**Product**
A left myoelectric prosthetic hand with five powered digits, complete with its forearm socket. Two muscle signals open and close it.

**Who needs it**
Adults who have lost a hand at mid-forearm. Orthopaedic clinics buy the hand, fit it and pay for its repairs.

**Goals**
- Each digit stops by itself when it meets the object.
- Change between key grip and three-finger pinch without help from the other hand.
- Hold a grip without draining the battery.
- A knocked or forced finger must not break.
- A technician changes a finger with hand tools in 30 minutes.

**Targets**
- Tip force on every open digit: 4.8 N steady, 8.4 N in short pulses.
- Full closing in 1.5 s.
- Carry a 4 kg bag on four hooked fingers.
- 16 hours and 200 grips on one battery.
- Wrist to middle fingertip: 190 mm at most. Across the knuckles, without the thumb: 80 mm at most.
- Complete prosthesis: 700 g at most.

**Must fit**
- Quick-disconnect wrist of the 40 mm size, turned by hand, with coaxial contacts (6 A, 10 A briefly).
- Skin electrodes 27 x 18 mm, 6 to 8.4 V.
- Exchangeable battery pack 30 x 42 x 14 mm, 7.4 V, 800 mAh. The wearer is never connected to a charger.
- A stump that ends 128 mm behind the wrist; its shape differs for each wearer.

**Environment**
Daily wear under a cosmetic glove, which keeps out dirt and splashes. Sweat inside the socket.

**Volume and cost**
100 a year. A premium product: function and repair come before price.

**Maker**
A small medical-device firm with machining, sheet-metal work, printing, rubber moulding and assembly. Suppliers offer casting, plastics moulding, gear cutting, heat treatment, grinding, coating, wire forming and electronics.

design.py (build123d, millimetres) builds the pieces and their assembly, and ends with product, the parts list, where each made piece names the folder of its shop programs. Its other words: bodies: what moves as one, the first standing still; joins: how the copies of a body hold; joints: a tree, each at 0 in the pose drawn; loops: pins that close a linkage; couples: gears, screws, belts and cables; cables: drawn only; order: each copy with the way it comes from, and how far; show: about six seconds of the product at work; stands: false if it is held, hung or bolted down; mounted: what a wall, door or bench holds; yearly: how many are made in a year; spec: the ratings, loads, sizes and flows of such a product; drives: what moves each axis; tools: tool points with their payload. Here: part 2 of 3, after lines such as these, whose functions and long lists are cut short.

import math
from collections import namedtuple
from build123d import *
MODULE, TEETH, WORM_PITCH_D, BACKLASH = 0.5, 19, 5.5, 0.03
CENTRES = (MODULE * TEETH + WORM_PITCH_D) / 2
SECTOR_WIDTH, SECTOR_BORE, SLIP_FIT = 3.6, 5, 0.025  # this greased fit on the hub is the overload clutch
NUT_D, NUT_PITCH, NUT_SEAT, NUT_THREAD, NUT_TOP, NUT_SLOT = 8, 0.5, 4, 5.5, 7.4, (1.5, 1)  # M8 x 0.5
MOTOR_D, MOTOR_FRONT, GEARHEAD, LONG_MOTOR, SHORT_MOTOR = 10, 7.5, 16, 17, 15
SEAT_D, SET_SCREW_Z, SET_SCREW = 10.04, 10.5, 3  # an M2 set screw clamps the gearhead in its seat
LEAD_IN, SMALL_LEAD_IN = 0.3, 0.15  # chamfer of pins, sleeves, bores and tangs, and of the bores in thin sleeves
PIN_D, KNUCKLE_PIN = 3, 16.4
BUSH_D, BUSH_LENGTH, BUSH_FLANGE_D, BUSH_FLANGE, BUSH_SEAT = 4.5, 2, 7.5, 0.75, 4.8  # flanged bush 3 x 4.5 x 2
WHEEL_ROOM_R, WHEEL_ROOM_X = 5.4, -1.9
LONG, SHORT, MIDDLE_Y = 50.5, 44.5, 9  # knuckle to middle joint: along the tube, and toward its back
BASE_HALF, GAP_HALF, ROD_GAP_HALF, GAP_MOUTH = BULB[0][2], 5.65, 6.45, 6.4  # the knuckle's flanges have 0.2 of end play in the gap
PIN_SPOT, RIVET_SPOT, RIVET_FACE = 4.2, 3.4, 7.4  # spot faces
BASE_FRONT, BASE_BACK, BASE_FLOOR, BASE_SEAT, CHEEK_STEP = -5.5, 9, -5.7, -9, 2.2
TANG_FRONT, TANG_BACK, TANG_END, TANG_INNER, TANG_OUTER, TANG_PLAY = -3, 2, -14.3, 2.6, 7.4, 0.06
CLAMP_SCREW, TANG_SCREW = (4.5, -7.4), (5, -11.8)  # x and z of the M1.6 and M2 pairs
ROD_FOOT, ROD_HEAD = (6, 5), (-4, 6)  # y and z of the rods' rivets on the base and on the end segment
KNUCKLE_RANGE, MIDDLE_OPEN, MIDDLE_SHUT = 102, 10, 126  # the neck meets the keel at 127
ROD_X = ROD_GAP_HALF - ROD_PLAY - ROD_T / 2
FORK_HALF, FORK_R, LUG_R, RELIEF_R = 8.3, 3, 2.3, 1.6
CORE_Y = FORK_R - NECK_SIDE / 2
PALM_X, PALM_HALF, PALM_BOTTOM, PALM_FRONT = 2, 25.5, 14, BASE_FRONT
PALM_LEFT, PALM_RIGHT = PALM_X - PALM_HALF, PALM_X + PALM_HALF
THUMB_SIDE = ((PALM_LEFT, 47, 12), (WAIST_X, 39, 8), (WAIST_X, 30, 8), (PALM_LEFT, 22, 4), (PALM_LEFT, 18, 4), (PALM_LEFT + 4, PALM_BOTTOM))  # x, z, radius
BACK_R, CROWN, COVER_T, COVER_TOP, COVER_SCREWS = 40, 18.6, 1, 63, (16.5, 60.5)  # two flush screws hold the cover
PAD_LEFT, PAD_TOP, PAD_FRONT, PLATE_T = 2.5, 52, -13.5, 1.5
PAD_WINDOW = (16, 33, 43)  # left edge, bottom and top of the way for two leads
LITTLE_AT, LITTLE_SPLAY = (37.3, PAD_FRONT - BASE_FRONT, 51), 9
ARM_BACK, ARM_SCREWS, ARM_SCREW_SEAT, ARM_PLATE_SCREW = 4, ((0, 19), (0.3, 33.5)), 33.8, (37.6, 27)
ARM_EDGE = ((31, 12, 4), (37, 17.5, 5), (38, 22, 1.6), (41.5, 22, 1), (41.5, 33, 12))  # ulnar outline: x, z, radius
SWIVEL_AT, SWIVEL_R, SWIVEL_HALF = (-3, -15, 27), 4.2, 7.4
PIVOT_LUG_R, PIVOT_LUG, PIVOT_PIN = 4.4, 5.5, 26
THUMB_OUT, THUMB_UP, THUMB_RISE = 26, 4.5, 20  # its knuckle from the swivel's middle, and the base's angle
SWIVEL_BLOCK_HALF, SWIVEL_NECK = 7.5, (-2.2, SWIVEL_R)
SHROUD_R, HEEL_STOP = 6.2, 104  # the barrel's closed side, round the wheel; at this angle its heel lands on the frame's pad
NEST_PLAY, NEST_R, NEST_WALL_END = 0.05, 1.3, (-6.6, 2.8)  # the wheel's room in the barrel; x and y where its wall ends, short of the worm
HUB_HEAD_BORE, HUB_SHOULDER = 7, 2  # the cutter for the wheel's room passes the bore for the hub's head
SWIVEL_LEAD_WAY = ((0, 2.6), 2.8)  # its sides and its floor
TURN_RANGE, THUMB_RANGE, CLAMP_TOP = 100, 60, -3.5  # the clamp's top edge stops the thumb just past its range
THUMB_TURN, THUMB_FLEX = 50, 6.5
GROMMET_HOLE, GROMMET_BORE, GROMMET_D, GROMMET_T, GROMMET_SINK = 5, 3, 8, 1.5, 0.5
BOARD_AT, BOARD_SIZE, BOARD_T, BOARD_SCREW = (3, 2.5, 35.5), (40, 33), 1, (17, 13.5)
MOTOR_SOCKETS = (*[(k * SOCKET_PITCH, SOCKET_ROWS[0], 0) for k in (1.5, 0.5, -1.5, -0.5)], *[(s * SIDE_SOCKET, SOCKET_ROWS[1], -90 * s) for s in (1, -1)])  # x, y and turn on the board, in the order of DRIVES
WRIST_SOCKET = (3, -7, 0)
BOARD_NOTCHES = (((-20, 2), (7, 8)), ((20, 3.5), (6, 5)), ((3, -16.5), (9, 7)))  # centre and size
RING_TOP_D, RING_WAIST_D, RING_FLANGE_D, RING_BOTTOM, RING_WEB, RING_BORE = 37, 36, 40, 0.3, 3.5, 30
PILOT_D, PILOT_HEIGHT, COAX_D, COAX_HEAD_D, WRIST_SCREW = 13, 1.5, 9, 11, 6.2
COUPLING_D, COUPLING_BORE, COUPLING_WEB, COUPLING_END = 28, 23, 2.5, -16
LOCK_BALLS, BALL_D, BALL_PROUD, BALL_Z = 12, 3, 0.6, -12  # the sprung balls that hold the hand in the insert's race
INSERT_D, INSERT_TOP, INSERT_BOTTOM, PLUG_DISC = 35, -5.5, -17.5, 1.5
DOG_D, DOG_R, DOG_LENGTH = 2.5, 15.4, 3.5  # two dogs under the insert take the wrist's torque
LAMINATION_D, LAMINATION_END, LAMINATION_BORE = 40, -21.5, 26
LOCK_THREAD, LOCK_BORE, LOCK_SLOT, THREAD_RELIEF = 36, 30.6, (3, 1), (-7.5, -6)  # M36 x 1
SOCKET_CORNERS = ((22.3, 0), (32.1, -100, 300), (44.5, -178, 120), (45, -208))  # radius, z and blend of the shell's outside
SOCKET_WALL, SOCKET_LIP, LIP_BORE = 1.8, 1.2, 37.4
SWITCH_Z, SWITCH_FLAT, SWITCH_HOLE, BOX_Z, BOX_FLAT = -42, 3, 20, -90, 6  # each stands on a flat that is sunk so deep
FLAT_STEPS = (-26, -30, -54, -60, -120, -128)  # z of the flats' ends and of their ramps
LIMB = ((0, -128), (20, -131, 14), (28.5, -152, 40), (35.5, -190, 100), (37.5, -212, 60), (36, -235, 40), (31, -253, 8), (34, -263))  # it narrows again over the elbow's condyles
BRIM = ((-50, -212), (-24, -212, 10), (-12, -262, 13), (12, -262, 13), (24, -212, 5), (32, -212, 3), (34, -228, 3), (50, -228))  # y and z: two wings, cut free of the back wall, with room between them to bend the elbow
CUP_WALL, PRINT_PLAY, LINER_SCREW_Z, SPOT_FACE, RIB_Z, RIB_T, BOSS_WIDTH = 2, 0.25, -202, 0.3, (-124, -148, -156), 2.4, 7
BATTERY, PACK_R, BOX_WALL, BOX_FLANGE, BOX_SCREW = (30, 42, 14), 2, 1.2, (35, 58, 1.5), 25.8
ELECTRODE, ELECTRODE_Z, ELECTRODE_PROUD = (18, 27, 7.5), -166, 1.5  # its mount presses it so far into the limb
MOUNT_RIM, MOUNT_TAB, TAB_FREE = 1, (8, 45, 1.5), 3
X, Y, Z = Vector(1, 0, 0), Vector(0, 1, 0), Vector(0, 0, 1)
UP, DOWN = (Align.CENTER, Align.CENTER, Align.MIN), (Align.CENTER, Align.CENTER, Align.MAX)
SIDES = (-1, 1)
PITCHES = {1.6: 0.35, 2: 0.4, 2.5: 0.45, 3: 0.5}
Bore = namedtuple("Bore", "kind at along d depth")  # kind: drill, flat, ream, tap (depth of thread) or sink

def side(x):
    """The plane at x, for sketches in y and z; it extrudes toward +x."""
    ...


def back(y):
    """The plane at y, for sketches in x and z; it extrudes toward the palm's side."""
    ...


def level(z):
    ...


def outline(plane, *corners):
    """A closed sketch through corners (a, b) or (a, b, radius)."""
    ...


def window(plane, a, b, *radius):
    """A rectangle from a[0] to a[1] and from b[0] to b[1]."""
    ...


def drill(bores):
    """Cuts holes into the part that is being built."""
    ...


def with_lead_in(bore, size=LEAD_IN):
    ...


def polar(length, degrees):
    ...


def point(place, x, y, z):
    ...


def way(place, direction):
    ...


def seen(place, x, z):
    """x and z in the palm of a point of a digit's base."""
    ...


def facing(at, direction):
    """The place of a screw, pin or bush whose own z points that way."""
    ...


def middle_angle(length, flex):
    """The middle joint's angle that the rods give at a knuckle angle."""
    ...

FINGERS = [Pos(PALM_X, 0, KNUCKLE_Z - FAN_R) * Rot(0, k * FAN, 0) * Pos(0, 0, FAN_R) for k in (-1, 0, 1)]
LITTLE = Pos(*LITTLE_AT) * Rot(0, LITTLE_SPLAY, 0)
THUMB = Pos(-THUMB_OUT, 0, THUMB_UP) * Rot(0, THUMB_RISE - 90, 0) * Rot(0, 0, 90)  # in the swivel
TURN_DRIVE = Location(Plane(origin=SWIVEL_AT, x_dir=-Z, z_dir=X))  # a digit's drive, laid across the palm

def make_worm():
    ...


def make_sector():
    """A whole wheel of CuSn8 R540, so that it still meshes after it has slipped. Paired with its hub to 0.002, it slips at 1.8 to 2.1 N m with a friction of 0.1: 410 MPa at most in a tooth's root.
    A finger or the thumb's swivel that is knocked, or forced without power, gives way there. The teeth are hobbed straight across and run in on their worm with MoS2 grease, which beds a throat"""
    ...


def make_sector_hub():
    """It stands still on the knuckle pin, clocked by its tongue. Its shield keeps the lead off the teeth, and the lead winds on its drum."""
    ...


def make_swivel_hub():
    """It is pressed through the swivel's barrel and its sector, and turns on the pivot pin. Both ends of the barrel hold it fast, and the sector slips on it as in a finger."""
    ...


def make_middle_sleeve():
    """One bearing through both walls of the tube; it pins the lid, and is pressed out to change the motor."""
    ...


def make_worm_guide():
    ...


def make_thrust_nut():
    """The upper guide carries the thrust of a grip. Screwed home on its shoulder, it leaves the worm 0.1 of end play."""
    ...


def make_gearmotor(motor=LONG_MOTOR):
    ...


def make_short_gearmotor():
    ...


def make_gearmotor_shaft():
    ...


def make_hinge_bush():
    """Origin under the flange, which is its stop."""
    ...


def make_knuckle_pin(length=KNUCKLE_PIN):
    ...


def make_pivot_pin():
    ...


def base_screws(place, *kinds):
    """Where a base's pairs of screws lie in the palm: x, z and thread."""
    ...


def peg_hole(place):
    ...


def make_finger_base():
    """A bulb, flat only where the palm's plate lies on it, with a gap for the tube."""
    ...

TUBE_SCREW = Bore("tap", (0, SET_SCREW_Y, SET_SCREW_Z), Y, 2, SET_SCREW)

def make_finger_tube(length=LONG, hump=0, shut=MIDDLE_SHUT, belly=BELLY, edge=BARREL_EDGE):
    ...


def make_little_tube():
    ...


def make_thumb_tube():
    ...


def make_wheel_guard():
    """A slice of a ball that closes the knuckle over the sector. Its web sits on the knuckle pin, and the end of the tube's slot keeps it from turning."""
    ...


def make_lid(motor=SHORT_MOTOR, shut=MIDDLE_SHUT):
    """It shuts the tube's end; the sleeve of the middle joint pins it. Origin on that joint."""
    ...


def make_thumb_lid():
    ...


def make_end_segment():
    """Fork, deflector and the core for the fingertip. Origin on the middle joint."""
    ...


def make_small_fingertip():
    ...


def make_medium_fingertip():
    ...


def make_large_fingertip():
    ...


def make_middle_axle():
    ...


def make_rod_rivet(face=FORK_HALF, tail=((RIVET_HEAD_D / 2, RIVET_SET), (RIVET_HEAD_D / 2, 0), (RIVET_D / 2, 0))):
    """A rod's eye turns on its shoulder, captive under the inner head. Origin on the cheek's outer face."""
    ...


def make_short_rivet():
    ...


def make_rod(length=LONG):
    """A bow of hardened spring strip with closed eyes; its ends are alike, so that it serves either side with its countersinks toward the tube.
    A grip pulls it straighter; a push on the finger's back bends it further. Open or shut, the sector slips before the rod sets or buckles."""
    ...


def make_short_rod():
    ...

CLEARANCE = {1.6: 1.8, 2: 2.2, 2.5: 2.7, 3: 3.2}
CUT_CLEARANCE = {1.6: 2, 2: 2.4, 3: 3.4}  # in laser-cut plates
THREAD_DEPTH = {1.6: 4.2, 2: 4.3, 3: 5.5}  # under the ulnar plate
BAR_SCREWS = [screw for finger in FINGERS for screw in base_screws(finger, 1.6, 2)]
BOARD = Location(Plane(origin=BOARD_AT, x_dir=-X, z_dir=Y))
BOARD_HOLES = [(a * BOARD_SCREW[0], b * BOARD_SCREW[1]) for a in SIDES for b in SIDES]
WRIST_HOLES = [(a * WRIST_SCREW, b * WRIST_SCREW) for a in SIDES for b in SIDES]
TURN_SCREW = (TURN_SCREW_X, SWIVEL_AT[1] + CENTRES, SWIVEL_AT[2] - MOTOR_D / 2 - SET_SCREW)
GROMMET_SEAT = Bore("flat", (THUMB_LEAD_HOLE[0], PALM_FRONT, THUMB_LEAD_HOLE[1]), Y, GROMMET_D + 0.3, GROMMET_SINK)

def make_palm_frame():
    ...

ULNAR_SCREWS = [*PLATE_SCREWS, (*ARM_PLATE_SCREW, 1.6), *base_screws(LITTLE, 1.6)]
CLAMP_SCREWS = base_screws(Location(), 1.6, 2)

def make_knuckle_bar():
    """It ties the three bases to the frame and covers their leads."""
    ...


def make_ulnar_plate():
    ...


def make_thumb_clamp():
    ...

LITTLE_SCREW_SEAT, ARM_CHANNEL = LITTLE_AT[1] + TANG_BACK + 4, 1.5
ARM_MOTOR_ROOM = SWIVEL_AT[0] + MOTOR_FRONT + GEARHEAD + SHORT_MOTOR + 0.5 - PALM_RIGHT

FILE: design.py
ARM_BORES = [Bore("flat", (PALM_RIGHT, SWIVEL_AT[1] + CENTRES, SWIVEL_AT[2] + MOTOR_D / 2 + 0.4), X, 3.5, ARM_MOTOR_ROOM),
             Bore("flat", (PALM_RIGHT, SWIVEL_AT[1] + CENTRES, SWIVEL_AT[2]), X, MOTOR_D + 0.2, ARM_MOTOR_ROOM),
             *[Bore("drill", (PALM_RIGHT, y, z), X, CLEARANCE[2], ARM_SCREW_SEAT - PALM_RIGHT) for y, z in ARM_SCREWS],
             *[Bore("flat", (45, y, z), -X, 4.1, 45 - ARM_SCREW_SEAT) for y, z in ARM_SCREWS],
             *[Bore(kind, (x, ARM_BACK, z), -Y, d, ARM_BACK - y) for x, z, _ in base_screws(LITTLE, 2) for kind, d, y in (("flat", 4.2, LITTLE_SCREW_SEAT), ("drill", CLEARANCE[2], LITTLE_AT[1] + TANG_BACK - 0.5))],
             Bore("tap", (ARM_PLATE_SCREW[0], PAD_FRONT, ARM_PLATE_SCREW[1]), Y, 1.6, THREAD_DEPTH[1.6])]


def make_little_finger_arm():
    """It carries the little finger beside the frame and covers the end of the swivel's motor."""
    x, z = seen(LITTLE, -BASE_HALF, BASE_SEAT)
    lead_x, lead_z = seen(LITTLE, 0, TANG_SCREW[1])[0], PAD_WINDOW[1] + 0.3
    with BuildPart() as arm:
        extrude(outline(back(ARM_BACK), (PALM_RIGHT, ARM_EDGE[0][1]), *ARM_EDGE, seen(LITTLE, BASE_HALF, BASE_SEAT), (PALM_RIGHT, z + (x - PALM_RIGHT) * math.tan(math.radians(LITTLE_SPLAY)))), ARM_BACK - PAD_FRONT)
        extrude(window(level(seen(LITTLE, TANG_OUTER, TANG_END)[1] - 0.3), (PALM_RIGHT, 50), (LITTLE_AT[1] + TANG_FRONT - TANG_PLAY, LITTLE_AT[1] + TANG_BACK - TANG_PLAY)), 12, mode=Mode.SUBTRACT)
        extrude(outline(back(PAD_FRONT + ARM_CHANNEL), (PALM_RIGHT, lead_z), (lead_x + 3.6, lead_z, 5), (lead_x + 3.6, 50), (lead_x - 1.4, 50), (lead_x - 1.4, lead_z + 3.2, 2), (PALM_RIGHT, lead_z + 3.2)), 3, mode=Mode.SUBTRACT)
        drill([*ARM_BORES, *peg_hole(LITTLE)])
    return arm.part


NEST_HALF = SECTOR_WIDTH / 2 + NEST_PLAY
BARREL_BORES = [Bore("ream", (0, 0, SWIVEL_HALF), -Z, SECTOR_BORE, 2 * SWIVEL_HALF), *with_lead_in(Bore("ream", (0, 0, SWIVEL_HALF), -Z, HUB_HEAD_BORE, SWIVEL_HALF - NEST_HALF), SMALL_LEAD_IN)]
SWIVEL_BORES = [*peg_hole(THUMB), *[Bore("drill", point(THUMB, s * TANG_SCREW[0], BASE_FRONT, TANG_SCREW[1]), way(THUMB, Y), CLEARANCE[2], TANG_FRONT - BASE_FRONT) for s in SIDES]]
BLOCK_ROOT = TANG_END - 0.3
NECK_TOP = point(THUMB, 0, BASE_FRONT, BLOCK_ROOT)
NECK_FOOT = NECK_TOP.X - 2 * NECK_TOP.Z * math.tan(math.radians(THUMB_RISE))


def make_thumb_swivel():
    """A barrel that is open only toward the worm, with a neck to the block for the thumb's base."""
    flank = lambda x: Plane(THUMB * Location(side(x)))
    heel = [tuple(point(Rot(0, 0, -HEEL_STOP), x, PAD_FRONT - SWIVEL_AT[1], 0))[:2] for x in (10, 0)]
    with BuildPart() as swivel:
        with BuildSketch() as barrel:
            Circle(SHROUD_R)
            Polygon((0, 0), (0, SWIVEL_R), (-10, SWIVEL_R), (-10, -10), *heel, align=None, mode=Mode.INTERSECT)
            Circle(SWIVEL_R)
            fillet(barrel.vertices().sort_by_distance((0, -SWIVEL_R, 0))[0], RELIEF_R)
        extrude(amount=SWIVEL_HALF, both=True)
        chamfer(swivel.edges().filter_by(Plane.XY).filter_by(lambda e: abs(e.center().Z) > 1), LEAD_IN)
        extrude(window(flank(-SWIVEL_BLOCK_HALF), (BASE_FRONT, BASE_BACK), (BLOCK_ROOT, BASE_SEAT)), 2 * SWIVEL_BLOCK_HALF)
        extrude(outline(back(SWIVEL_NECK[1]), (0, -NECK_TOP.Z), (NECK_FOOT, -NECK_TOP.Z), (NECK_TOP.X, NECK_TOP.Z), (0, NECK_TOP.Z)), SWIVEL_NECK[1] - SWIVEL_NECK[0])  # neck
        split(bisect_by=level(-SWIVEL_HALF))
        extrude(window(flank(-10), (TANG_FRONT, TANG_BACK), (BLOCK_ROOT - 1.3, 0), 1.6), 20, mode=Mode.SUBTRACT)  # groove for the tang
        Cylinder(WHEEL_ROOM_R, 2 * NEST_HALF, mode=Mode.SUBTRACT)  # room for the sector
        extrude(window(back(NEST_WALL_END[1]), (NEST_WALL_END[0], 10), (-NEST_HALF, NEST_HALF), NEST_R), -10, mode=Mode.SUBTRACT)
        extrude(window(level(SWIVEL_LEAD_WAY[1]), (-THUMB_OUT, -SHROUD_R - 0.1), SWIVEL_LEAD_WAY[0], 1.29), 10, mode=Mode.SUBTRACT)  # way for the lead
        drill([*BARREL_BORES, *SWIVEL_BORES])
    return swivel.part


def make_grommet():
    """It is slit to go over the finished lead, whose plug passes the bare hole"""
    with BuildPart() as grommet:
        with Locations((0, 0, GROMMET_T / 2), (0, 0, -1.5 * GROMMET_T)):
            Cylinder(GROMMET_D / 2, GROMMET_T)
        fillet(grommet.edges().filter_by(GeomType.CIRCLE), 0.6)
        Cylinder(GROMMET_HOLE / 2, GROMMET_T, align=DOWN)
        Cylinder(GROMMET_BORE / 2, 4 * GROMMET_T, mode=Mode.SUBTRACT)
    return grommet.part


COVER_ANGLE = math.degrees(math.asin(PALM_HALF / (BACK_R + COVER_T)))  # to each side of the crown
COVER_SINKS = [Bore("sink", (PALM_X, CROWN + COVER_T, z), -Y, 3.2, 0.6) for z in COVER_SCREWS]


COVER_R, COVER_BOTTOM = BACK_R + COVER_T / 2, PALM_BOTTOM + 0.2
COVER_EDGE = [(COVER_R * (math.radians(COVER_ANGLE) - math.asin((PALM_X - x) / (BACK_R + COVER_T))), max(z, COVER_BOTTOM), *radius)
              for x, z, *radius in ((PALM_LEFT, COVER_TOP), *THUMB_SIDE)]  # the thumb's side of the frame, measured round the curve


def make_back_cover():
    middle = max(along for along, *_ in COVER_EDGE) / 2
    x, y = polar(1, 90 + COVER_ANGLE - math.degrees(middle / COVER_R))
    edge = Plane(origin=(PALM_X + COVER_R * x - middle * y, CROWN - BACK_R + COVER_R * y + middle * x, 0), x_dir=(y, -x, 0), z_dir=(-x, -y, 0))
    with BuildPart() as cover:
        with BuildSketch(level(COVER_BOTTOM)):
            with Locations((PALM_X, CROWN - BACK_R)):
                Circle(BACK_R + COVER_T)
                Circle(BACK_R, mode=Mode.SUBTRACT)
                Polygon((0, 0), polar(2 * BACK_R, 90 - COVER_ANGLE), polar(2 * BACK_R, 92 + COVER_ANGLE), align=None, mode=Mode.INTERSECT)
        extrude(amount=COVER_TOP - COVER_BOTTOM)
        extrude(outline(edge, *COVER_EDGE, (-5, COVER_BOTTOM), (-5, COVER_TOP)), 3 * COVER_T, both=True, mode=Mode.SUBTRACT)
        drill([*COVER_SINKS, *[Bore("drill", sink.at, -Y, CUT_CLEARANCE[1.6], 2 * COVER_T) for sink in COVER_SINKS]])
    return cover.part


def make_board():
    with BuildPart() as board:
        with BuildSketch() as shape:
            Rectangle(*BOARD_SIZE)
            for centre, size in BOARD_NOTCHES:
                with Locations(centre):
                    Rectangle(*size, mode=Mode.SUBTRACT)
            fillet(shape.vertices(), 1.2)
            with Locations(*BOARD_HOLES):
                Circle(CLEARANCE[2] / 2, mode=Mode.SUBTRACT)
        extrude(amount=BOARD_T)
    return board.part


# Size of each socket, and its height with the plug
MOTOR_CONNECTOR, SUPPLY_CONNECTOR = ((4, 3, 4.7), 6.3), ((9.9, 5, 6.5), 8.8)  # Molex Pico-Clasp and JST PHD
BATTERY_CONNECTOR, SIGNAL_CONNECTOR = ((11.2, 6.1, 6), 13), ((6, 3.5, 6), 7.5)  # XT30 and JST ZH


def make_motor_socket(connector=MOTOR_CONNECTOR):
    (long, wide, high), _ = connector
    with BuildPart() as socket:
        Box(long, wide, high, align=UP)
        extrude(outline(level(1.2), *plug_section(long, wide)), high, mode=Mode.SUBTRACT)
    return socket.part


def plug_section(long, wide):
    """Its cut corner is the key."""
    a, b = long / 2 - 0.5, wide / 2 - 0.45
    return (-a, -b), (a, -b), (a, b - 0.5), (a - 0.5, b), (-a, b)


def make_motor_plug(connector=MOTOR_CONNECTOR):
    (long, wide, high), top = connector
    with BuildPart() as plug:
        extrude(outline(level(1.2), *plug_section(long + 0.03, wide + 0.03)), top - 1.2)
        with Locations((0, 0, top)):
            Box(long, wide - 0.4, 0.8, align=DOWN)
    return plug.part


def make_supply_socket():
    return make_motor_socket(SUPPLY_CONNECTOR)


def make_supply_plug():
    return make_motor_plug(SUPPLY_CONNECTOR)


def make_battery_plug():
    return make_motor_plug(BATTERY_CONNECTOR)


def make_electrode_plug():
    return make_motor_plug(SIGNAL_CONNECTOR)


# ---- Wrist

RING_PROFILE = [(PILOT_D / 2 - 0.33, PALM_BOTTOM + PILOT_HEIGHT), (PILOT_D / 2 - 0.03, PALM_BOTTOM + PILOT_HEIGHT - 0.3), (PILOT_D / 2 - 0.03, PALM_BOTTOM),
                (RING_TOP_D / 2 - 0.4, PALM_BOTTOM), (RING_TOP_D / 2, PALM_BOTTOM - 0.4), (RING_TOP_D / 2, 9.5), (RING_WAIST_D / 2, 8.3), (RING_WAIST_D / 2, 7.3),
                (RING_FLANGE_D / 2 - 1, 4), (RING_FLANGE_D / 2, 3), (RING_FLANGE_D / 2, RING_BOTTOM + 0.4), (RING_FLANGE_D / 2 - 0.4, RING_BOTTOM)]
RING_FLOOR, COAX_TOP, PLUG_SEAT = PALM_BOTTOM - RING_WEB, PALM_BOTTOM + PILOT_HEIGHT, INSERT_BOTTOM - PLUG_DISC
RING_INSIDE = [(RING_BORE / 2 + LEAD_IN, RING_BOTTOM), (RING_BORE / 2, RING_BOTTOM + LEAD_IN), (RING_BORE / 2, RING_FLOOR)]
RING_BORES = [Bore("drill", (x, y, PALM_BOTTOM), -Z, CLEARANCE[2.5], RING_WEB + COUPLING_WEB) for x, y in WRIST_HOLES]
BALL_CIRCLE_R = (COUPLING_D - BALL_D) / 2 + BALL_PROUD
COAX_HEAD_SEAT = Bore("flat", (0, 0, COAX_TOP), -Z, COAX_HEAD_D + 0.1, PILOT_HEIGHT)


def make_wrist_ring():
    with BuildPart() as ring:
        revolve(outline(Plane.XZ, (COAX_D / 2, COAX_TOP), *RING_PROFILE, *RING_INSIDE, (COAX_D / 2, RING_FLOOR)), Axis.Z)
        drill([*RING_BORES, COAX_HEAD_SEAT])
    return ring.part


def make_wrist_coupling():
    """The hand's half of the quick-disconnect. Pushed in, its balls lock in the insert; it indexes on a ratchet, and lets go when it is turned once all round."""
    head, r, web = RING_BORE / 2 - 0.03, COUPLING_D / 2, RING_FLOOR - COUPLING_WEB
    with BuildPart() as coupling:
        revolve(outline(Plane.XZ, (COAX_D / 2 + 0.1, RING_FLOOR), (head - 0.5, RING_FLOOR), (head, RING_FLOOR - 0.5), (head, INSERT_TOP + 0.05), (r, INSERT_TOP + 0.05), (r, COUPLING_END + 1),
                        (r - 1, COUPLING_END), (COUPLING_BORE / 2, COUPLING_END), (COUPLING_BORE / 2, web), (COAX_D / 2 + 0.1, web)), Axis.Z)
        with Locations((0, 0, BALL_Z)), PolarLocations(BALL_CIRCLE_R, LOCK_BALLS):
            Sphere(BALL_D / 2, rotation=(0, 0, 180))
        drill(RING_BORES)
    return coupling.part


DOG_HOLES = [Bore("drill", (s * DOG_R, 0, INSERT_BOTTOM), -Z, DOG_D + 0.1, INSERT_BOTTOM - LAMINATION_END) for s in SIDES]


def make_coupling_insert():
    with BuildPart() as insert:
        revolve(window(Plane.XZ, (COUPLING_D / 2 + 0.03, INSERT_D / 2 - 0.03), (INSERT_BOTTOM, INSERT_TOP), LEAD_IN), Axis.Z)
        with Locations((0, 0, BALL_Z)):
            Torus(BALL_CIRCLE_R, BALL_D / 2 + 0.03, mode=Mode.SUBTRACT)
        with Locations(*[hole.at for hole in DOG_HOLES]):
            Cylinder(DOG_D / 2, DOG_LENGTH, align=DOWN)
        chamfer(insert.edges().group_by(Axis.Z)[0], LEAD_IN)
    return insert.part


LAMINATION_OUTSIDE = [(LAMINATION_D / 2, LAMINATION_END), (LAMINATION_D / 2, -SOCKET_LIP - LEAD_IN), (LAMINATION_D / 2 - LEAD_IN, -SOCKET_LIP)]
LAMINATION_INSIDE = [(LOCK_THREAD / 2, -SOCKET_LIP), (LOCK_THREAD / 2, THREAD_RELIEF[0]), (INSERT_D / 2, THREAD_RELIEF[0]), (INSERT_D / 2, PLUG_SEAT),
                     (LAMINATION_BORE / 2, PLUG_SEAT), (LAMINATION_BORE / 2, LAMINATION_END)]
LOCK_TOP = -SOCKET_LIP + 0.6
LOCK_PROFILE = [(LOCK_THREAD / 2 - 0.7, LOCK_TOP), (LOCK_THREAD / 2, LOCK_TOP - 0.7), (LOCK_THREAD / 2, INSERT_TOP + 0.7), (LOCK_THREAD / 2 - 0.7, INSERT_TOP)]


def make_lamination_ring():
    with BuildPart() as ring:
        revolve(outline(Plane.XZ, *LAMINATION_OUTSIDE, *LAMINATION_INSIDE), Axis.Z)
        drill(DOG_HOLES)
    return ring.part


def make_lock_ring():
    """It clamps the insert and the coaxial plug, and is turned from the front by a flat key across its slots."""
    with BuildPart() as ring:
        revolve(outline(Plane.XZ, *LOCK_PROFILE, (LOCK_BORE / 2, INSERT_TOP), (LOCK_BORE / 2, LOCK_TOP)), Axis.Z)
        with Locations((0, 0, LOCK_TOP)):
            Box(2 * LOCK_THREAD, *LOCK_SLOT, align=DOWN, mode=Mode.SUBTRACT)
    return ring.part


def make_coaxial_bushing():
    """It drops into the wrist ring from above, so that its lead stays on the palm's side."""
    r = COAX_D / 2 - 0.03
    with BuildPart() as bushing:
        revolve(outline(Plane.XZ, (0, COAX_TOP), (COAX_HEAD_D / 2, COAX_TOP), (COAX_HEAD_D / 2, PALM_BOTTOM), (r, PALM_BOTTOM), (r, -6, 0.5), (3.1, -6), (2.55, -5), (2.55, 7.5), (0, 7.5)), Axis.Z)
    return bushing.part


PLUG_BLOCK = (17, 14.5, 6)
BATTERY_SOCKET, *SIGNAL_SOCKETS = (Location(Plane(origin=(x, y, PLUG_SEAT), x_dir=X, z_dir=-Z)) for x, y in ((0, -3.7), (4.5, 4), (-4.5, 4)))


def make_coaxial_plug():
    """On its back are the keyed sockets for the battery and both electrodes."""
    with BuildPart() as plug:
        revolve(outline(Plane.XZ, (0, 7), (2.5, 7, 1), (2.5, -6.5), (4.5, -6.5), (4.5, INSERT_BOTTOM), (INSERT_D / 2 - 0.05, INSERT_BOTTOM), (INSERT_D / 2 - 0.05, PLUG_SEAT), (0, PLUG_SEAT)), Axis.Z)
        with Locations((0, 0, PLUG_SEAT)):
            Box(*PLUG_BLOCK, align=DOWN)
        for place, ((long, wide, high), _) in zip((BATTERY_SOCKET, *SIGNAL_SOCKETS), (BATTERY_CONNECTOR, SIGNAL_CONNECTOR, SIGNAL_CONNECTOR)):
            extrude(outline(Plane(place).offset(1.2), *plug_section(long, wide)), high, mode=Mode.SUBTRACT)
        drill(DOG_HOLES)
    return plug.part


# ---- Socket


def cone_at(corners, z):
    """Radius and slope of a turned outline at z, without its blends."""
    (r0, z0, *_), (r1, z1, *_) = next(pair for pair in zip(corners, corners[1:]) if z >= pair[1][1])
    return r0 + (r1 - r0) * (z - z0) / (z1 - z0), math.degrees(math.atan2(r1 - r0, z0 - z1))


def on_cone(corners, angle, z, sunk):
    """A place under the face of a turned outline: its z points outward and its y toward the wrist."""
    radius, slope = cone_at(corners, z)
    return Rot(0, 0, angle) * Pos(radius, 0, z) * Rot(0, -slope, 0) * Location(Plane.YZ) * Pos(0, 0, -sunk)


SWITCH, BOX = on_cone(SOCKET_CORNERS, 90, SWITCH_Z, SWITCH_FLAT), on_cone(SOCKET_CORNERS, 90, BOX_Z, BOX_FLAT)
BOX_SCREWS = [BOX * Pos(0, s * BOX_SCREW, BOX_FLANGE[2]) for s in SIDES]
BOX_SIZE = [size + 2 * BOX_WALL + 0.2 for size in BATTERY[:2]]
DIAGONALS = (45, 135, 225, 315)
LINER_SCREWS = [on_cone(SOCKET_CORNERS, angle, LINER_SCREW_Z, SPOT_FACE) for angle in DIAGONALS]
ELECTRODES = [on_cone(LIMB, angle, ELECTRODE_Z, ELECTRODE_PROUD) for angle in (0, 180)]
SHELL_END, TAPPING_HOLE = SOCKET_CORNERS[-1][1], 1.9


def back_flats(deeper):
    """What is cut off the shell's back for the switch and the battery box."""
    depths = (-1, SWITCH_FLAT, SWITCH_FLAT, BOX_FLAT, BOX_FLAT, -4)
    foot = on_cone(SOCKET_CORNERS, 90, 0, deeper)
    corners = [tuple(point(foot, 0, z, -depth))[1:] for z, depth in zip(FLAT_STEPS, depths)]
    return outline(side(-50), (50, corners[0][1]), *corners, (50, corners[-1][1]))


def make_socket_shell():
    seat, (wrist_r, _), *blends, mouth = LAMINATION_D / 2 + 0.2, *SOCKET_CORNERS
    with BuildPart() as room:
        revolve(outline(Plane.XZ, (0, 0), (LIP_BORE / 2, 0), (LIP_BORE / 2, -SOCKET_LIP), (seat, -SOCKET_LIP), (seat, LAMINATION_END + 1), (cone_at(SOCKET_CORNERS, LAMINATION_END - 3)[0] - SOCKET_WALL, LAMINATION_END - 3),
                        *[(r - SOCKET_WALL, *rest) for r, *rest in (*blends, mouth)], (0, SHELL_END)), Axis.Z)
        extrude(back_flats(SOCKET_WALL), 100, mode=Mode.SUBTRACT)
        with Locations(BOX_SCREWS[0] * Pos(0, 0, -BOX_FLANGE[2]), BOX_SCREWS[1] * Pos(0, 0, -BOX_FLANGE[2])):  # bosses
            Cone(3, 6, 2 * SOCKET_WALL, align=DOWN, mode=Mode.SUBTRACT)
    with BuildPart() as shell:
        revolve(outline(Plane.XZ, (0, 0), (wrist_r - 1.1, 0), (cone_at(SOCKET_CORNERS, -1.6)[0], -1.6, 2), *blends, (*mouth, 0.8), (0, SHELL_END)), Axis.Z)
        extrude(back_flats(0), 100, mode=Mode.SUBTRACT)
        add(room.part, mode=Mode.SUBTRACT)
        with Locations(SWITCH):
            Cylinder(SWITCH_HOLE / 2, 10, mode=Mode.SUBTRACT)
        with BuildSketch(Plane(BOX)):
            RectangleRounded(*[size + 2 * PRINT_PLAY for size in BOX_SIZE], PACK_R + BOX_WALL)
            with Locations((0, -BOX_SCREW), (0, BOX_SCREW)):
                Circle(TAPPING_HOLE / 2)
        extrude(amount=-4 * SOCKET_WALL, mode=Mode.SUBTRACT)
        with Locations(*LINER_SCREWS):
            Cylinder(1.3, 8, mode=Mode.SUBTRACT)
            Cylinder(2.4, 2, align=UP, mode=Mode.SUBTRACT)
    return shell.part


def make_inner_socket():
    """The cup for the limb; its shape is made for each wearer. Its wings spring 2 mm each over the elbow's condyles and carry the arm. Its collar and four ribs bear in the shell, so the screws carry only the pull."""
    rim = lambda z: (cone_at(SOCKET_CORNERS, z)[0] - SOCKET_WALL - PRINT_PLAY, z)
    (_, top), end, (tab_wide, tab_long, tab_thick) = LIMB[0], LIMB[-1][1], MOUNT_TAB
    with BuildPart() as cup:
        revolve(outline(Plane.XZ, (0, top + CUP_WALL), (LIMB[1][0] + CUP_WALL / 2, LIMB[1][1] + CUP_WALL, LIMB[1][2] + CUP_WALL), *[(r + CUP_WALL, *rest) for r, *rest in LIMB[2:]], (0, end)), Axis.Z)
        revolve(outline(Plane.XZ, (0, SHELL_END + 12), (rim(SHELL_END)[0] - 10, SHELL_END + 12), rim(SHELL_END + 2), rim(SHELL_END), (0, SHELL_END)), Axis.Z)  # collar
        for angle in DIAGONALS:
            plane = Plane.XZ.rotated((0, 0, angle))
            extrude(outline(plane, (0, RIB_Z[0]), (14, RIB_Z[0]), rim(RIB_Z[1]), rim(RIB_Z[2]), (0, RIB_Z[2])), RIB_T / 2, both=True)
            face = lambda z: (rim(z)[0] - 0.15, z)
            extrude(outline(plane, (20, LINER_SCREW_Z + 26), face(LINER_SCREW_Z + 3.5), face(SHELL_END + 1), (20, SHELL_END + 1)), BOSS_WIDTH / 2, both=True)
        with Locations(*ELECTRODES):  # pads behind the mounts' tabs
            Box(tab_wide + 4, tab_long + 4, ELECTRODE_PROUD + 2 * tab_thick, align=UP)
        revolve(outline(Plane.XZ, *LIMB, (0, end)), Axis.Z, mode=Mode.SUBTRACT)
        extrude(outline(side(-50), (-50, 0), *BRIM, (50, 0)), 100, mode=Mode.INTERSECT)
        fillet(cup.edges(Select.NEW), CUP_WALL / 4)
        with Locations(*[place * Pos(0, 0, ELECTRODE_PROUD + tab_thick) for place in ELECTRODES]):
            Box(ELECTRODE[0] + 3 * MOUNT_RIM, ELECTRODE[1] + 2 * (MOUNT_RIM + TAB_FREE), 12, mode=Mode.SUBTRACT)
            Box(tab_wide + 2 * PRINT_PLAY, tab_long + 2 * PRINT_PLAY, 6, align=DOWN, mode=Mode.SUBTRACT)
        with Locations(*LINER_SCREWS):
            Cylinder(TAPPING_HOLE / 2, 7.1, align=DOWN, mode=Mode.SUBTRACT)
    return cup.part


PACK_FLOOR, LATCH = BOX_FLANGE[2] - BATTERY[2], (8, 0.5, 2)  # the latch's width, bite and height


def make_battery_box():
    """The pack lies on its shrouded spring contacts and is held by two sprung latches; it is taken out to be charged."""
    wide, long, _ = BATTERY
    width, bite, high = LATCH
    with BuildPart() as box:
        extrude(window(level(0), *[(-size / 2, size / 2) for size in BOX_FLANGE[:2]], 7), BOX_FLANGE[2])
        extrude(window(level(0), *[(-size / 2, size / 2) for size in BOX_SIZE], PACK_R + BOX_WALL), PACK_FLOOR - BOX_WALL)
        extrude(window(level(PACK_FLOOR), *[(-size / 2 - 0.1, size / 2 + 0.1) for size in (wide, long)], PACK_R + 0.1), BATTERY[2], mode=Mode.SUBTRACT)
        for s in SIDES:
            extrude(outline(side(-width / 2), (s * (long / 2 + 0.1), -high), (s * (long / 2 - bite), -high), (s * (long / 2 + 0.1), 0)), width)
        with Locations(*[(0, s * BOX_SCREW) for s in SIDES]):
            Cylinder(1.2, 10, mode=Mode.SUBTRACT)
    return box.part


def make_battery():
    wide, long, thick = BATTERY
    width, bite, high = LATCH
    with BuildPart() as pack:
        extrude(window(level(PACK_FLOOR), (-wide / 2, wide / 2), (-long / 2, long / 2), PACK_R), thick)
        with Locations(*[(0, s * long / 2, -high) for s in SIDES]):  # notches for the latches
            Box(width + 1, 2 * bite + 1, high + 0.5, align=UP, mode=Mode.SUBTRACT)
    return pack.part


def make_electrode():
    with BuildPart() as electrode:
        Box(*ELECTRODE, align=UP)
        fillet(electrode.edges().filter_by(Axis.Z), 1.5)
        with Locations(*[(0, k * 9) for k in (-1, 0, 1)]):  # three titanium contacts
            Box(12, 4.5, 0.6, align=DOWN)
    return electrode.part


def make_electrode_mount():
    """A rubber band round the electrode, hung on two tabs that keep it on the skin as the muscle moves."""
    wide, long, _ = ELECTRODE
    with BuildPart() as mount:
        with BuildSketch(level(ELECTRODE_PROUD)):
            RectangleRounded(wide + 2 * MOUNT_RIM, long + 2 * MOUNT_RIM, 1.5 + MOUNT_RIM)
        extrude(amount=3)
        with Locations((0, 0, ELECTRODE_PROUD)):
            Box(*MOUNT_TAB, align=UP)
        with BuildSketch():
            RectangleRounded(wide - 0.2, long - 0.2, 1.4)
        extrude(amount=10, mode=Mode.SUBTRACT)
    return mount.part


ROCKER_R, SWITCH_DEPTH, TAB, TAB_PITCH = 8.3, 14, (4.8, 0.8, 8), 7


def make_switch_body():
    r = SWITCH_HOLE / 2 - 0.15
    with BuildPart() as body:
        Cylinder(SWITCH_HOLE / 2 + 1.5, 2, align=UP)
        fillet(body.edges().group_by(Axis.Z)[-1], 1)
        Cylinder(r, SWITCH_DEPTH, align=DOWN)
        for s in SIDES:  # sprung wings
            extrude(outline(Plane.XZ, (s * (r - 1), -SOCKET_WALL - 0.05), (s * (r + 0.7), -SOCKET_WALL - 0.05), (s * (r - 0.2), 1 - SWITCH_DEPTH), (s * (r - 1), 1 - SWITCH_DEPTH)), 2.5, both=True)
        Sphere(ROCKER_R + 0.1, mode=Mode.SUBTRACT)
        with Locations(*[(0, s * TAB_PITCH / 2, -SWITCH_DEPTH) for s in SIDES]):
            Box(*TAB, align=DOWN)
    return body.part


def make_switch_rocker():
    with BuildPart() as rocker:
        Sphere(ROCKER_R)
        extrude(outline(side(-10), (-10, 1.8), (0, 1.8), (10, 5.4), (10, 10), (-10, 10)), 20, mode=Mode.SUBTRACT)
    return rocker.part


FLAG_END, FLAG_WIRE = 7.5, -7.5
FLAGS = [SWITCH * Rot(0, 0, turn) * Pos(0, TAB_PITCH / 2, -SWITCH_DEPTH) for turn in (0, 180)]


def make_flag_receptacle():
    with BuildPart() as flag:
        extrude(outline(back(1.5), (-3.5, -1), (3.5, -1), (3.5, FLAG_WIRE + 2), (FLAG_END, FLAG_WIRE + 2), (FLAG_END, FLAG_WIRE - 2), (-3.5, FLAG_WIRE - 2)), 3)
        Box(TAB[0] - 0.03, TAB[1] - 0.03, TAB[2], align=DOWN, mode=Mode.SUBTRACT)
    return flag.part


# ---- Screws

HEADS = {"ISO7045": {1.6: (3.2, 1.3), 2: (4, 1.6), 2.2: (4.2, 1.8), 3: (5.6, 2.4)}, "ISO4762": {2: (3.8, 2), 2.5: (4.5, 2.5)}}


def make_screw(standard, d, length):
    tip = [(0, -length), (0.38 * d, -length), (d / 2, 0.12 * d - length)]
    with BuildPart() as screw:
        if standard == "ISO4026":
            high = 0
            revolve(outline(Plane.XZ, *tip, (d / 2, 0), (0, 0)), Axis.Z)
        elif standard == "ISO10642":
            head, high = 2.24 * d, 0
            revolve(outline(Plane.XZ, *tip, (d / 2, -0.62 * d), (head / 2, 0), (0, 0)), Axis.Z)
        elif standard == "ISO7046":
            head, high = 2 * d, 0
            revolve(outline(Plane.XZ, *tip, (d / 2, -d / 2), (head / 2 - 0.1, -0.1), (head / 2 - 0.1, 0), (0, 0)), Axis.Z)
        else:
            head, high = HEADS[standard][d]
            revolve(outline(Plane.XZ, *tip, (d / 2, 0), (head / 2, 0), (head / 2, high, high * (0.58 if standard == "ISO7045" else 0.1)), (0, high)), Axis.Z)
        with BuildSketch(level(high)):
            if standard in ("ISO7045", "ISO7046"):
                Rectangle(d, 0.25 * d)
                Rectangle(0.25 * d, d)
            else:
                RegularPolygon((0.225 if standard == "ISO4026" else 0.37) * d, 6, major_radius=False)
        extrude(amount=-0.45 * d, mode=Mode.SUBTRACT)
    return screw.part


# ---- Places

HAND = Pos(0, 0, -min(z for _, z, *_ in BRIM))
SWIVEL = HAND * Pos(*SWIVEL_AT) * Rot(0, 0, THUMB_TURN)
Digit = namedtuple("Digit", "name on base tube end length flex range")


def digit(name, on, base, length, flex=0, travel=KNUCKLE_RANGE):
    tube = base * Rot(flex, 0, 0)
    return Digit(name, on, base, tube, tube * Pos(0, MIDDLE_Y, length) * Rot(middle_angle(length, flex), 0, 0), length, flex, travel)

DIGITS = [*[digit(name, "palm", HAND * base, LONG) for name, base in zip(("index", "middle", "ring"), FINGERS)],
          digit("little", "palm", HAND * LITTLE, SHORT), digit("thumb", "swivel", SWIVEL * THUMB, SHORT, THUMB_FLEX, THUMB_RANGE)]
DRIVES = [*[(d.tube, d.flex) for d in DIGITS], (HAND * TURN_DRIVE, 90 + THUMB_TURN)]  # the housing, and its angle to the sector
LONG_DRIVES, SHORT_DRIVES = (0, 1, 2, 4), (3, 5)
MOTORS = [place * Pos(0, CENTRES, 0) for place, _ in DRIVES]
MOTORS[5] *= Rot(0, 0, -90)
WORMS = [place * Pos(0, CENTRES, 0) * Rot(0, 0, TEETH * angle) for place, angle in DRIVES]
SECTORS = [place * Rot(-angle, 0, 0) * Location(Plane.YZ) for place, angle in DRIVES]
TIPS = [d.end * Pos(0, CORE_Y, 0) for d in DIGITS]


def rod_place(d, s):
    """The left rod lies end for end."""
    start, end = (point(d.base, s * ROD_X, *ROD_FOOT), point(d.end, s * ROD_X, *ROD_HEAD))[::s]
    return Location(Plane(origin=start, x_dir=way(d.base, s * X), z_dir=end - start))


def outward(place, x, y, z):
    """The places of a pair on both sides of a digit, each with its z pointing out."""
    return [place * facing((s * x, y, z), s * X) for s in SIDES]


def from_palm(place, screws, y, thread):
    return [place * facing((x, y - PLATE_T, z), -Y) for x, z, d in screws if d == thread]


BUSHES = [p for d in DIGITS for p in outward(d.tube, BUSH_SEAT, 0, 0)]
SET_SCREWS = [*[d.tube * facing(TUBE_SCREW.at, -Y) for d in DIGITS], HAND * facing(TURN_SCREW, -Z)]
PLATES = [(HAND, BAR_SCREWS, PALM_FRONT), (DIGITS[4].base, CLAMP_SCREWS, BASE_FRONT)]
CONNECTORS = [HAND * BOARD * Pos(x, y, BOARD_T) * Rot(0, 0, turn) for x, y, turn in (*MOTOR_SOCKETS, WRIST_SOCKET)]

if __name__ == "__main__":
    base, tube, lid, segment, axle, sleeve = make_finger_base(), make_finger_tube(), make_lid(), make_end_segment(), make_middle_axle(), make_middle_sleeve()
    worm, sector, hub, guide, nut, shaft = make_worm(), make_sector(), make_sector_hub(), make_worm_guide(), make_thrust_nut(), make_gearmotor_shaft()
    gearmotor, short_gearmotor, bush, pin, rivet = make_gearmotor(), make_short_gearmotor(), make_hinge_bush(), make_knuckle_pin(), make_rod_rivet()
    rod, short_rod, short_rivet, guard, small_tip, large_tip = make_rod(), make_short_rod(), make_short_rivet(), make_wheel_guard(), make_small_fingertip(), make_large_fingertip()
    socket, plug, electrode, mount, electrode_plug, flag = make_motor_socket(), make_motor_plug(), make_electrode(), make_electrode_mount(), make_electrode_plug(), make_flag_receptacle()
    axle_screw, clamp_screw, tang_screw, short_screw = make_screw("ISO10642", 2, 5), make_screw("ISO7045", 1.6, 5), make_screw("ISO7045", 2, 8), make_screw("ISO7045", 2, 5)
    board_screw, arm_screw, wrist_screw, liner_screw = make_screw("ISO7045", 2, 4), make_screw("ISO4762", 2, 10), make_screw("ISO4762", 2.5, 10), make_screw("ISO7045", 2.2, 6.5)
    set_screw = make_screw("ISO4026", 2, SET_SCREW)
    assembly = Compound(children=[
        HAND * make_socket_shell(),  # Socket shell-1
        HAND * make_inner_socket(),  # Inner socket-1
        *[HAND * p * liner_screw for p in (*LINER_SCREWS, *BOX_SCREWS)],  # Socket screw
        HAND * BOX * make_battery_box(),  # Battery box-1
        HAND * BOX * make_battery(),  # Battery-1
        *[HAND * p * electrode for p in ELECTRODES],  # Electrode
        *[HAND * p * mount for p in ELECTRODES],  # Electrode mount
        HAND * SWITCH * make_switch_body(),  # Power switch-1
        HAND * SWITCH * make_switch_rocker(),  # Power rocker-1
        *[HAND * p * flag for p in FLAGS],  # Flag receptacle
        HAND * make_lamination_ring(),  # Lamination ring-1
        HAND * make_coaxial_plug(),  # Coaxial plug-1
        HAND * BATTERY_SOCKET * make_battery_plug(),  # Battery plug-1
        *[HAND * p * electrode_plug for p in SIGNAL_SOCKETS],  # Electrode plug
        HAND * make_coupling_insert(),  # Coupling insert-1
        HAND * make_lock_ring(),  # Lock ring-1
        HAND * make_wrist_coupling(),  # Wrist coupling-1
        HAND * make_coaxial_bushing(),  # Coaxial bushing-1
        HAND * make_wrist_ring(),  # Wrist ring-1
        *[HAND * facing((x, y, RING_FLOOR - COUPLING_WEB), -Z) * wrist_screw for x, y in WRIST_HOLES],  # Wrist screw
        HAND * make_palm_frame(),  # Palm frame-1
        HAND * make_knuckle_bar(),  # Knuckle bar-1
        HAND * make_ulnar_plate(),  # Ulnar plate-1
        HAND * make_little_finger_arm(),  # Little finger arm-1
        HAND * make_back_cover(),  # Back cover-1
        HAND * BOARD * make_board(),  # Board-1
        *[p * socket for p in CONNECTORS[:6]],  # Motor socket
        *[p * plug for p in CONNECTORS[:6]],  # Motor plug
        CONNECTORS[6] * make_supply_socket(),  # Supply socket-1
        CONNECTORS[6] * make_supply_plug(),  # Supply plug-1
        HAND * facing(Vector(GROMMET_SEAT.at) + GROMMET_SINK * Y, -Y) * make_grommet(),  # Grommet-1
        SWIVEL * make_thumb_swivel(),  # Thumb swivel-1
        SWIVEL * make_swivel_hub(),  # Swivel hub-1
        SWIVEL * Pos(0, 0, -PIVOT_PIN / 2) * make_pivot_pin(),  # Pivot pin-1
        DIGITS[4].base * make_thumb_clamp(),  # Thumb clamp-1
        *[d.base * base for d in DIGITS],  # Finger base
        *[d.base * facing((-KNUCKLE_PIN / 2, 0, 0), X) * pin for d in DIGITS],  # Knuckle pin
        *[d.tube * tube for d in DIGITS[:3]],  # Finger tube
        DIGITS[3].tube * make_little_tube(),  # Little tube-1
        DIGITS[4].tube * make_thumb_tube(),  # Thumb tube-1
        *[p * bush for p in BUSHES],  # Hinge bush
        *[d.tube * guard for d in DIGITS],  # Wheel guard
        *[p * sector for p in SECTORS],  # Sector
        *[p * hub for p in SECTORS[:5]],  # Sector hub
        *[p * worm for p in WORMS],  # Worm
        *[p * guide for p in MOTORS],  # Worm guide
        *[p * nut for p in MOTORS],  # Thrust nut
        *[MOTORS[k] * gearmotor for k in LONG_DRIVES],  # Gearmotor
        *[WORMS[k] * shaft for k in LONG_DRIVES],  # Gearmotor shaft
        *[MOTORS[k] * short_gearmotor for k in SHORT_DRIVES],  # Short gearmotor
        *[WORMS[k] * shaft for k in SHORT_DRIVES],  # Short gearmotor shaft
        *[p * set_screw for p in SET_SCREWS],  # Motor screw
        *[d.tube * facing((0, MIDDLE_Y, d.length), X) * sleeve for d in DIGITS],  # Middle sleeve
        *[d.tube * Pos(0, MIDDLE_Y, d.length) * lid for d in DIGITS[:4]],  # Lid
        DIGITS[4].tube * Pos(0, MIDDLE_Y, SHORT) * make_thumb_lid(),  # Thumb lid-1
        *[d.end * segment for d in DIGITS],  # End segment
        *[d.end * facing((0, 0, 0), X) * axle for d in DIGITS],  # Middle axle
        *[p * axle_screw for d in DIGITS for p in outward(d.end, FORK_HALF, 0, 0)],  # Axle screw
        *[rod_place(d, s) * rod for d in DIGITS[:3] for s in SIDES],  # Rod
        *[rod_place(d, s) * short_rod for d in DIGITS[3:] for s in SIDES],  # Short rod
        *[p * rivet for d in DIGITS for p in outward(d.end, FORK_HALF, *ROD_HEAD)],  # Rod rivet
        *[p * short_rivet for d in DIGITS for p in outward(d.base, RIVET_FACE, *ROD_FOOT)],  # Short rivet
        *[TIPS[k] * small_tip for k in (0, 3)],  # Small fingertip
        TIPS[2] * make_medium_fingertip(),  # Medium fingertip-1
        *[TIPS[k] * large_tip for k in (1, 4)],  # Large fingertip
        *[p * clamp_screw for group in (*PLATES, (HAND, ULNAR_SCREWS, PAD_FRONT)) for p in from_palm(*group, 1.6)],  # Clamp screw
        *[p * tang_screw for group in PLATES for p in from_palm(*group, 2)],  # Tang screw
        *[HAND * facing((x, LITTLE_SCREW_SEAT, z), Y) * tang_screw for x, z, _ in base_screws(LITTLE, 2)],  # Tang screw
        *[p * short_screw for p in from_palm(HAND, ULNAR_SCREWS, PAD_FRONT, 2)],  # Plate screw
        *[p * make_screw("ISO7045", 3, 6) for p in from_palm(HAND, ULNAR_SCREWS, PAD_FRONT, 3)],  # Heel screw
        *[HAND * facing((ARM_SCREW_SEAT, y, z), X) * arm_screw for y, z in ARM_SCREWS],  # Arm screw
        *[HAND * BOARD * Pos(x, y, BOARD_T) * board_screw for x, y in BOARD_HOLES],  # Board screw
        *[HAND * facing(sink.at, Y) * make_screw("ISO7046", 1.6, 5) for sink in COVER_SINKS],  # Cover screw
    ])


# ---- Product


def copies(name, *numbers):
    return [f"{name}-{n}" for n in numbers]


def nth(name, k, count):
    """The copies of a piece that belong to digit k, which has count of them."""
    return copies(name, *range(k * count + 1, (k + 1) * count + 1))


def made(folder, material, finish, **more):
    return {"folder": folder, "material": material, "finish": finish, **more}


def thread(male, d, pitch, start, end):
    return {"male": male, "d": d, "pitch": pitch, "from": list(start), "to": list(end)}


def tapped(bores, *drive):
    """The threads of a piece's tapped holes, and of its seat for a thrust nut."""
    nuts = [thread(False, NUT_D, NUT_PITCH, point(p, 0, CENTRES, MOTOR_FRONT), point(p, 0, CENTRES, NUT_THREAD - 1.5 * NUT_PITCH)) for p in drive]
    return {"threads": nuts + [thread(False, b.d, PITCHES[b.d], b.at, Vector(b.at) + b.along * b.depth) for b in bores if b.kind == "tap"]}


def hinge(name, on, moves, place, axis=X, **more):
    return {"name": name, "type": "hinge", "on": on, "moves": moves, "at": place.position, "axis": way(place, axis), **more}


def put(names, direction=None, travel=None, place=Location(), **more):
    return {"put": [names] if isinstance(names, str) else names, **({"from": way(place, direction), "travel": travel} if travel else {}), **more}


def route(body, place, *points):
    """Points of a cable, each (x, y, z) and its heading."""
    return [[body, point(place, *p), way(place, Vector(heading).normalized())] for p, heading in points]


ALLOY, BRIGHT = "aluminium 7075-T6", "stainless steel"
BLACK, DARK, GREY = (f"{colour} anodised aluminium" for colour in ("#1f1b1d", "#3d393e", "#5f5c60"))
VOLTS, GEARHEAD_RATIO, GEARHEAD_EFFICIENCY, IDLE_AMPS, FRICTION = 7.4, 96, 0.73, 0.03, 0.1  # the friction of greased bronze on hardened steel
Winding = namedtuple("Winding", "length ohms torque rpm rated limit")  # torque in mN m for 1 A; the amperes of a grip, and the limit of its pulses
LONG_WINDING, SHORT_WINDING = Winding(LONG_MOTOR, 3.3, 2.2, 31300, 0.95, 1.6), Winding(SHORT_MOTOR, 4.8, 2.55, 26800, 0.72, 1.25)
WINDINGS = [LONG_WINDING if k in LONG_DRIVES else SHORT_WINDING for k in range(6)]
GEARMOTOR, SHORT_GEARMOTOR = (f"coreless DC motor 10 x {w.length}, {VOLTS} V, {w.ohms} ohm, {w.torque} mN m/A, {w.rpm} rpm, {w.rated} A for 5 s and {w.limit} A in pulses, with steel planetary gearhead "
                              f"{GEARHEAD_RATIO}:1 for pulses of 0.25 N m, flatted 2 mm shaft" for w in (LONG_WINDING, SHORT_WINDING))
ROCKER = "snap-in rocker switch with round bezel 23, for a 20 hole, single pole, 10 A"
QUICK_WRIST = "quick-disconnect prosthetic wrist, 40 mm size, coupling and insert with ball lock and ratchet brake, 24 steps, 2.5 N m"
TUBES = [*copies("Finger tube", 1, 2, 3), "Little tube-1", "Thumb tube-1", "Palm frame-1"]
CASES, SHAFTS = ([f"Gearmotor{part}-{LONG_DRIVES.index(k) + 1}" if k in LONG_DRIVES else f"Short gearmotor{part}-{SHORT_DRIVES.index(k) + 1}" for k in range(6)] for part in ("", " shaft"))
LIDS, WHEELS = [*nth("Lid", 0, 4), "Thumb lid-1"], nth("Sector", 0, 6)
RODS = [*[nth("Rod", k, 2) for k in range(3)], *[nth("Short rod", k, 2) for k in range(2)]]
TIP_NAMES = ["Small fingertip-1", "Large fingertip-1", "Medium fingertip-1", "Small fingertip-2", "Large fingertip-2"]
ROD_SIDES = ("left rod", "right rod")
FINGER_NAMES = [d.name for d in DIGITS[:4]]
DRIVEN = [*FINGER_NAMES, "thumb", "thumb turn"]

bodies = {"socket": ["Socket shell-1"], "rocker": ["Power rocker-1"],
          "palm": ["Palm frame-1", "Wrist ring-1", "Wrist coupling-1", "Coaxial bushing-1", *nth("Wrist screw", 0, 4), "Knuckle bar-1", "Ulnar plate-1",
                   "Little finger arm-1", "Back cover-1", "Board-1", *nth("Motor socket", 0, 6), *nth("Motor plug", 0, 6), "Supply socket-1", "Supply plug-1", "Grommet-1", "Pivot pin-1",
                   "Worm guide-6", "Thrust nut-6", "Motor screw-6", CASES[5], *nth("Clamp screw", 0, 6), *copies("Clamp screw", 9, 10, 11, 12), *nth("Tang screw", 0, 6), *copies("Tang screw", 9, 10),
                   *nth("Plate screw", 0, 2), "Heel screw-1", *nth("Arm screw", 0, 2), *nth("Board screw", 0, 4), *nth("Cover screw", 0, 2)],
          "swivel": ["Thumb swivel-1", "Swivel hub-1", "Sector-6", "Thumb clamp-1", *copies("Clamp screw", 7, 8), *copies("Tang screw", 7, 8)],
          "swivel worm": ["Worm-6", SHAFTS[5]]}
# The drives have no encoders: each finds its ends by its current, on stops a few degrees outside its range, and finds them anew after its sector has slipped.
# Knuckles stop on the base's floor and on the plate in front of it, the thumb with its chin on the clamp, the swivel with its neck and its heel on the frame.
joints = [hinge("wrist", "socket", "palm", HAND, Z, holds_by=["Wrist coupling-1", "Coupling insert-1"]),
          hinge("power switch", "socket", "rocker", HAND * SWITCH, -X, range=[0, 20], holds_by=["Power rocker-1", "Power switch-1"]),
          hinge("thumb turn", "palm", "swivel", SWIVEL, Z, range=[-THUMB_TURN, TURN_RANGE - THUMB_TURN]),
          hinge("thumb turn worm", "palm", "swivel worm", WORMS[5], Z)]
SOCKET_PLUGS = ["Battery plug-1", *nth("Electrode plug", 0, 2)]
# Every machine screw and thrust nut is set with a thread locker of low strength, which a screwdriver undoes, and worms, hubs and sleeves are greased
joins = [["Lamination ring-1", "Socket shell-1", "glue"], ["Coaxial bushing-1", "Wrist ring-1", "glue"], ["Wrist coupling-1", "Coupling insert-1", "snap"],
         *[join for e, mount in zip(nth("Electrode", 0, 2), nth("Electrode mount", 0, 2)) for join in ([e, mount, "press"], [mount, "Inner socket-1", "glue"])],
         ["Battery-1", "Battery box-1", "snap"], ["Power switch-1", "Socket shell-1", "snap"], ["Grommet-1", "Palm frame-1", "snap"],
         ["Pivot pin-1", "Palm frame-1", "press"], ["Swivel hub-1", "Thumb swivel-1", "press"], ["Sector-6", "Swivel hub-1", "press"],
         *[[f"Thrust nut-{k + 1}", housing, "glue"] for k, housing in enumerate(TUBES)],
         *[[s, "Board-1", "solder"] for s in (*nth("Motor socket", 0, 6), "Supply socket-1")],
         *[[flag, "Power switch-1", "press"] for flag in nth("Flag receptacle", 0, 2)], *[[p, "Coaxial plug-1", "press"] for p in SOCKET_PLUGS],
         *[[p, s, "press"] for p, s in zip([*nth("Motor plug", 0, 6), "Supply plug-1"], [*nth("Motor socket", 0, 6), "Supply socket-1"])]]  # plugs hold by their friction latches
loops, digit_steps = [], []


def drive_steps(k):
    pieces = (f"Worm guide-{k + 1}", f"Worm-{k + 1}", f"Thrust nut-{k + 1}", [CASES[k], SHAFTS[k]])
    return [*[put(piece, Z, 65, DRIVES[k][0]) for piece in pieces], put(f"Motor screw-{k + 1}", Z, 12, SET_SCREWS[k])]


for k, d in enumerate(DIGITS):
    n, tube_body, end_body = k + 1, f"{d.name} tube", f"{d.name} end"
    bushes, rivets, screws = nth("Hinge bush", k, 2), [*nth("Short rivet", k, 2), *nth("Rod rivet", k, 2)], nth("Axle screw", k, 2)
    bodies[d.on] += [f"Finger base-{n}", f"Knuckle pin-{n}", f"Sector-{n}", f"Sector hub-{n}", *rivets[:2]]
    bodies[tube_body] = [TUBES[k], CASES[k], f"Worm guide-{n}", f"Thrust nut-{n}", f"Motor screw-{n}", LIDS[k], f"Middle sleeve-{n}", f"Wheel guard-{n}", *bushes]
    bodies[end_body] = [f"End segment-{n}", f"Middle axle-{n}", TIP_NAMES[k], *screws, *rivets[2:]]
    bodies[f"{d.name} worm"] = [f"Worm-{n}", SHAFTS[k]]
    joints += [hinge(d.name, d.on, tube_body, d.base, range=[-d.flex, d.range - d.flex]), hinge(f"{d.name} worm", tube_body, f"{d.name} worm", WORMS[k], Z),
               hinge(f"{d.name} middle joint", tube_body, end_body, d.end)]
    for s, name, copy in zip(SIDES, ROD_SIDES, RODS[k]):
        bodies[f"{d.name} {name}"] = [copy]
        joints.append(hinge(f"{d.name} {name}", d.on, f"{d.name} {name}", d.base * Pos(s * ROD_X, *ROD_FOOT)))
        loops.append({"between": [f"{d.name} {name}", end_body], "at": point(d.end, s * ROD_X, *ROD_HEAD), "axis": way(d.end, X)})
    joins += [[f"Knuckle pin-{n}", f"Finger base-{n}", "press"], [f"Sector-{n}", f"Sector hub-{n}", "press"], [TIP_NAMES[k], f"End segment-{n}", "snap"],
              *[[b, TUBES[k], "press"] for b in (*bushes, f"Middle sleeve-{n}")],
              *[[r, f"Finger base-{n}", "stake"] for r in rivets[:2]], *[[r, f"End segment-{n}", "stake"] for r in rivets[2:]]]
    from_sides = lambda names, travel, inward=1: [put(name, inward * s * X, travel, d.base) for name, s in zip(names, SIDES * 2)]
    digit_steps += [{"group": tube_body, "steps": [put(TUBES[k]), *drive_steps(k), put(LIDS[k], Z, 15, d.tube), put(f"Middle sleeve-{n}", X, 15, d.base), *from_sides(bushes, 8),
                                                   put(f"Middle axle-{n}", X, 15, d.base)]},
                    {"group": f"{d.name} sector", "steps": [put(f"Sector hub-{n}"), put(f"Sector-{n}", -X, 8, d.base)]},
                    {"group": d.name, "steps": [put(f"Finger base-{n}"), *[put(copy, Z, 12, d.base) for copy in RODS[k]], *from_sides(rivets[:2], 4, -1),
                                                put(f"End segment-{n}", Y, 15, d.end), *from_sides(rivets[2:], 4, -1), put(f"@{d.name} sector", Z, 18, d.base), put(f"@{tube_body}", Y, 25, d.tube),
                                                put(f"Wheel guard-{n}", -Y, 15, d.tube), put(f"Knuckle pin-{n}", X, 20, d.base), *from_sides(screws, 8), put(TIP_NAMES[k], Z, 15, d.end)]}]
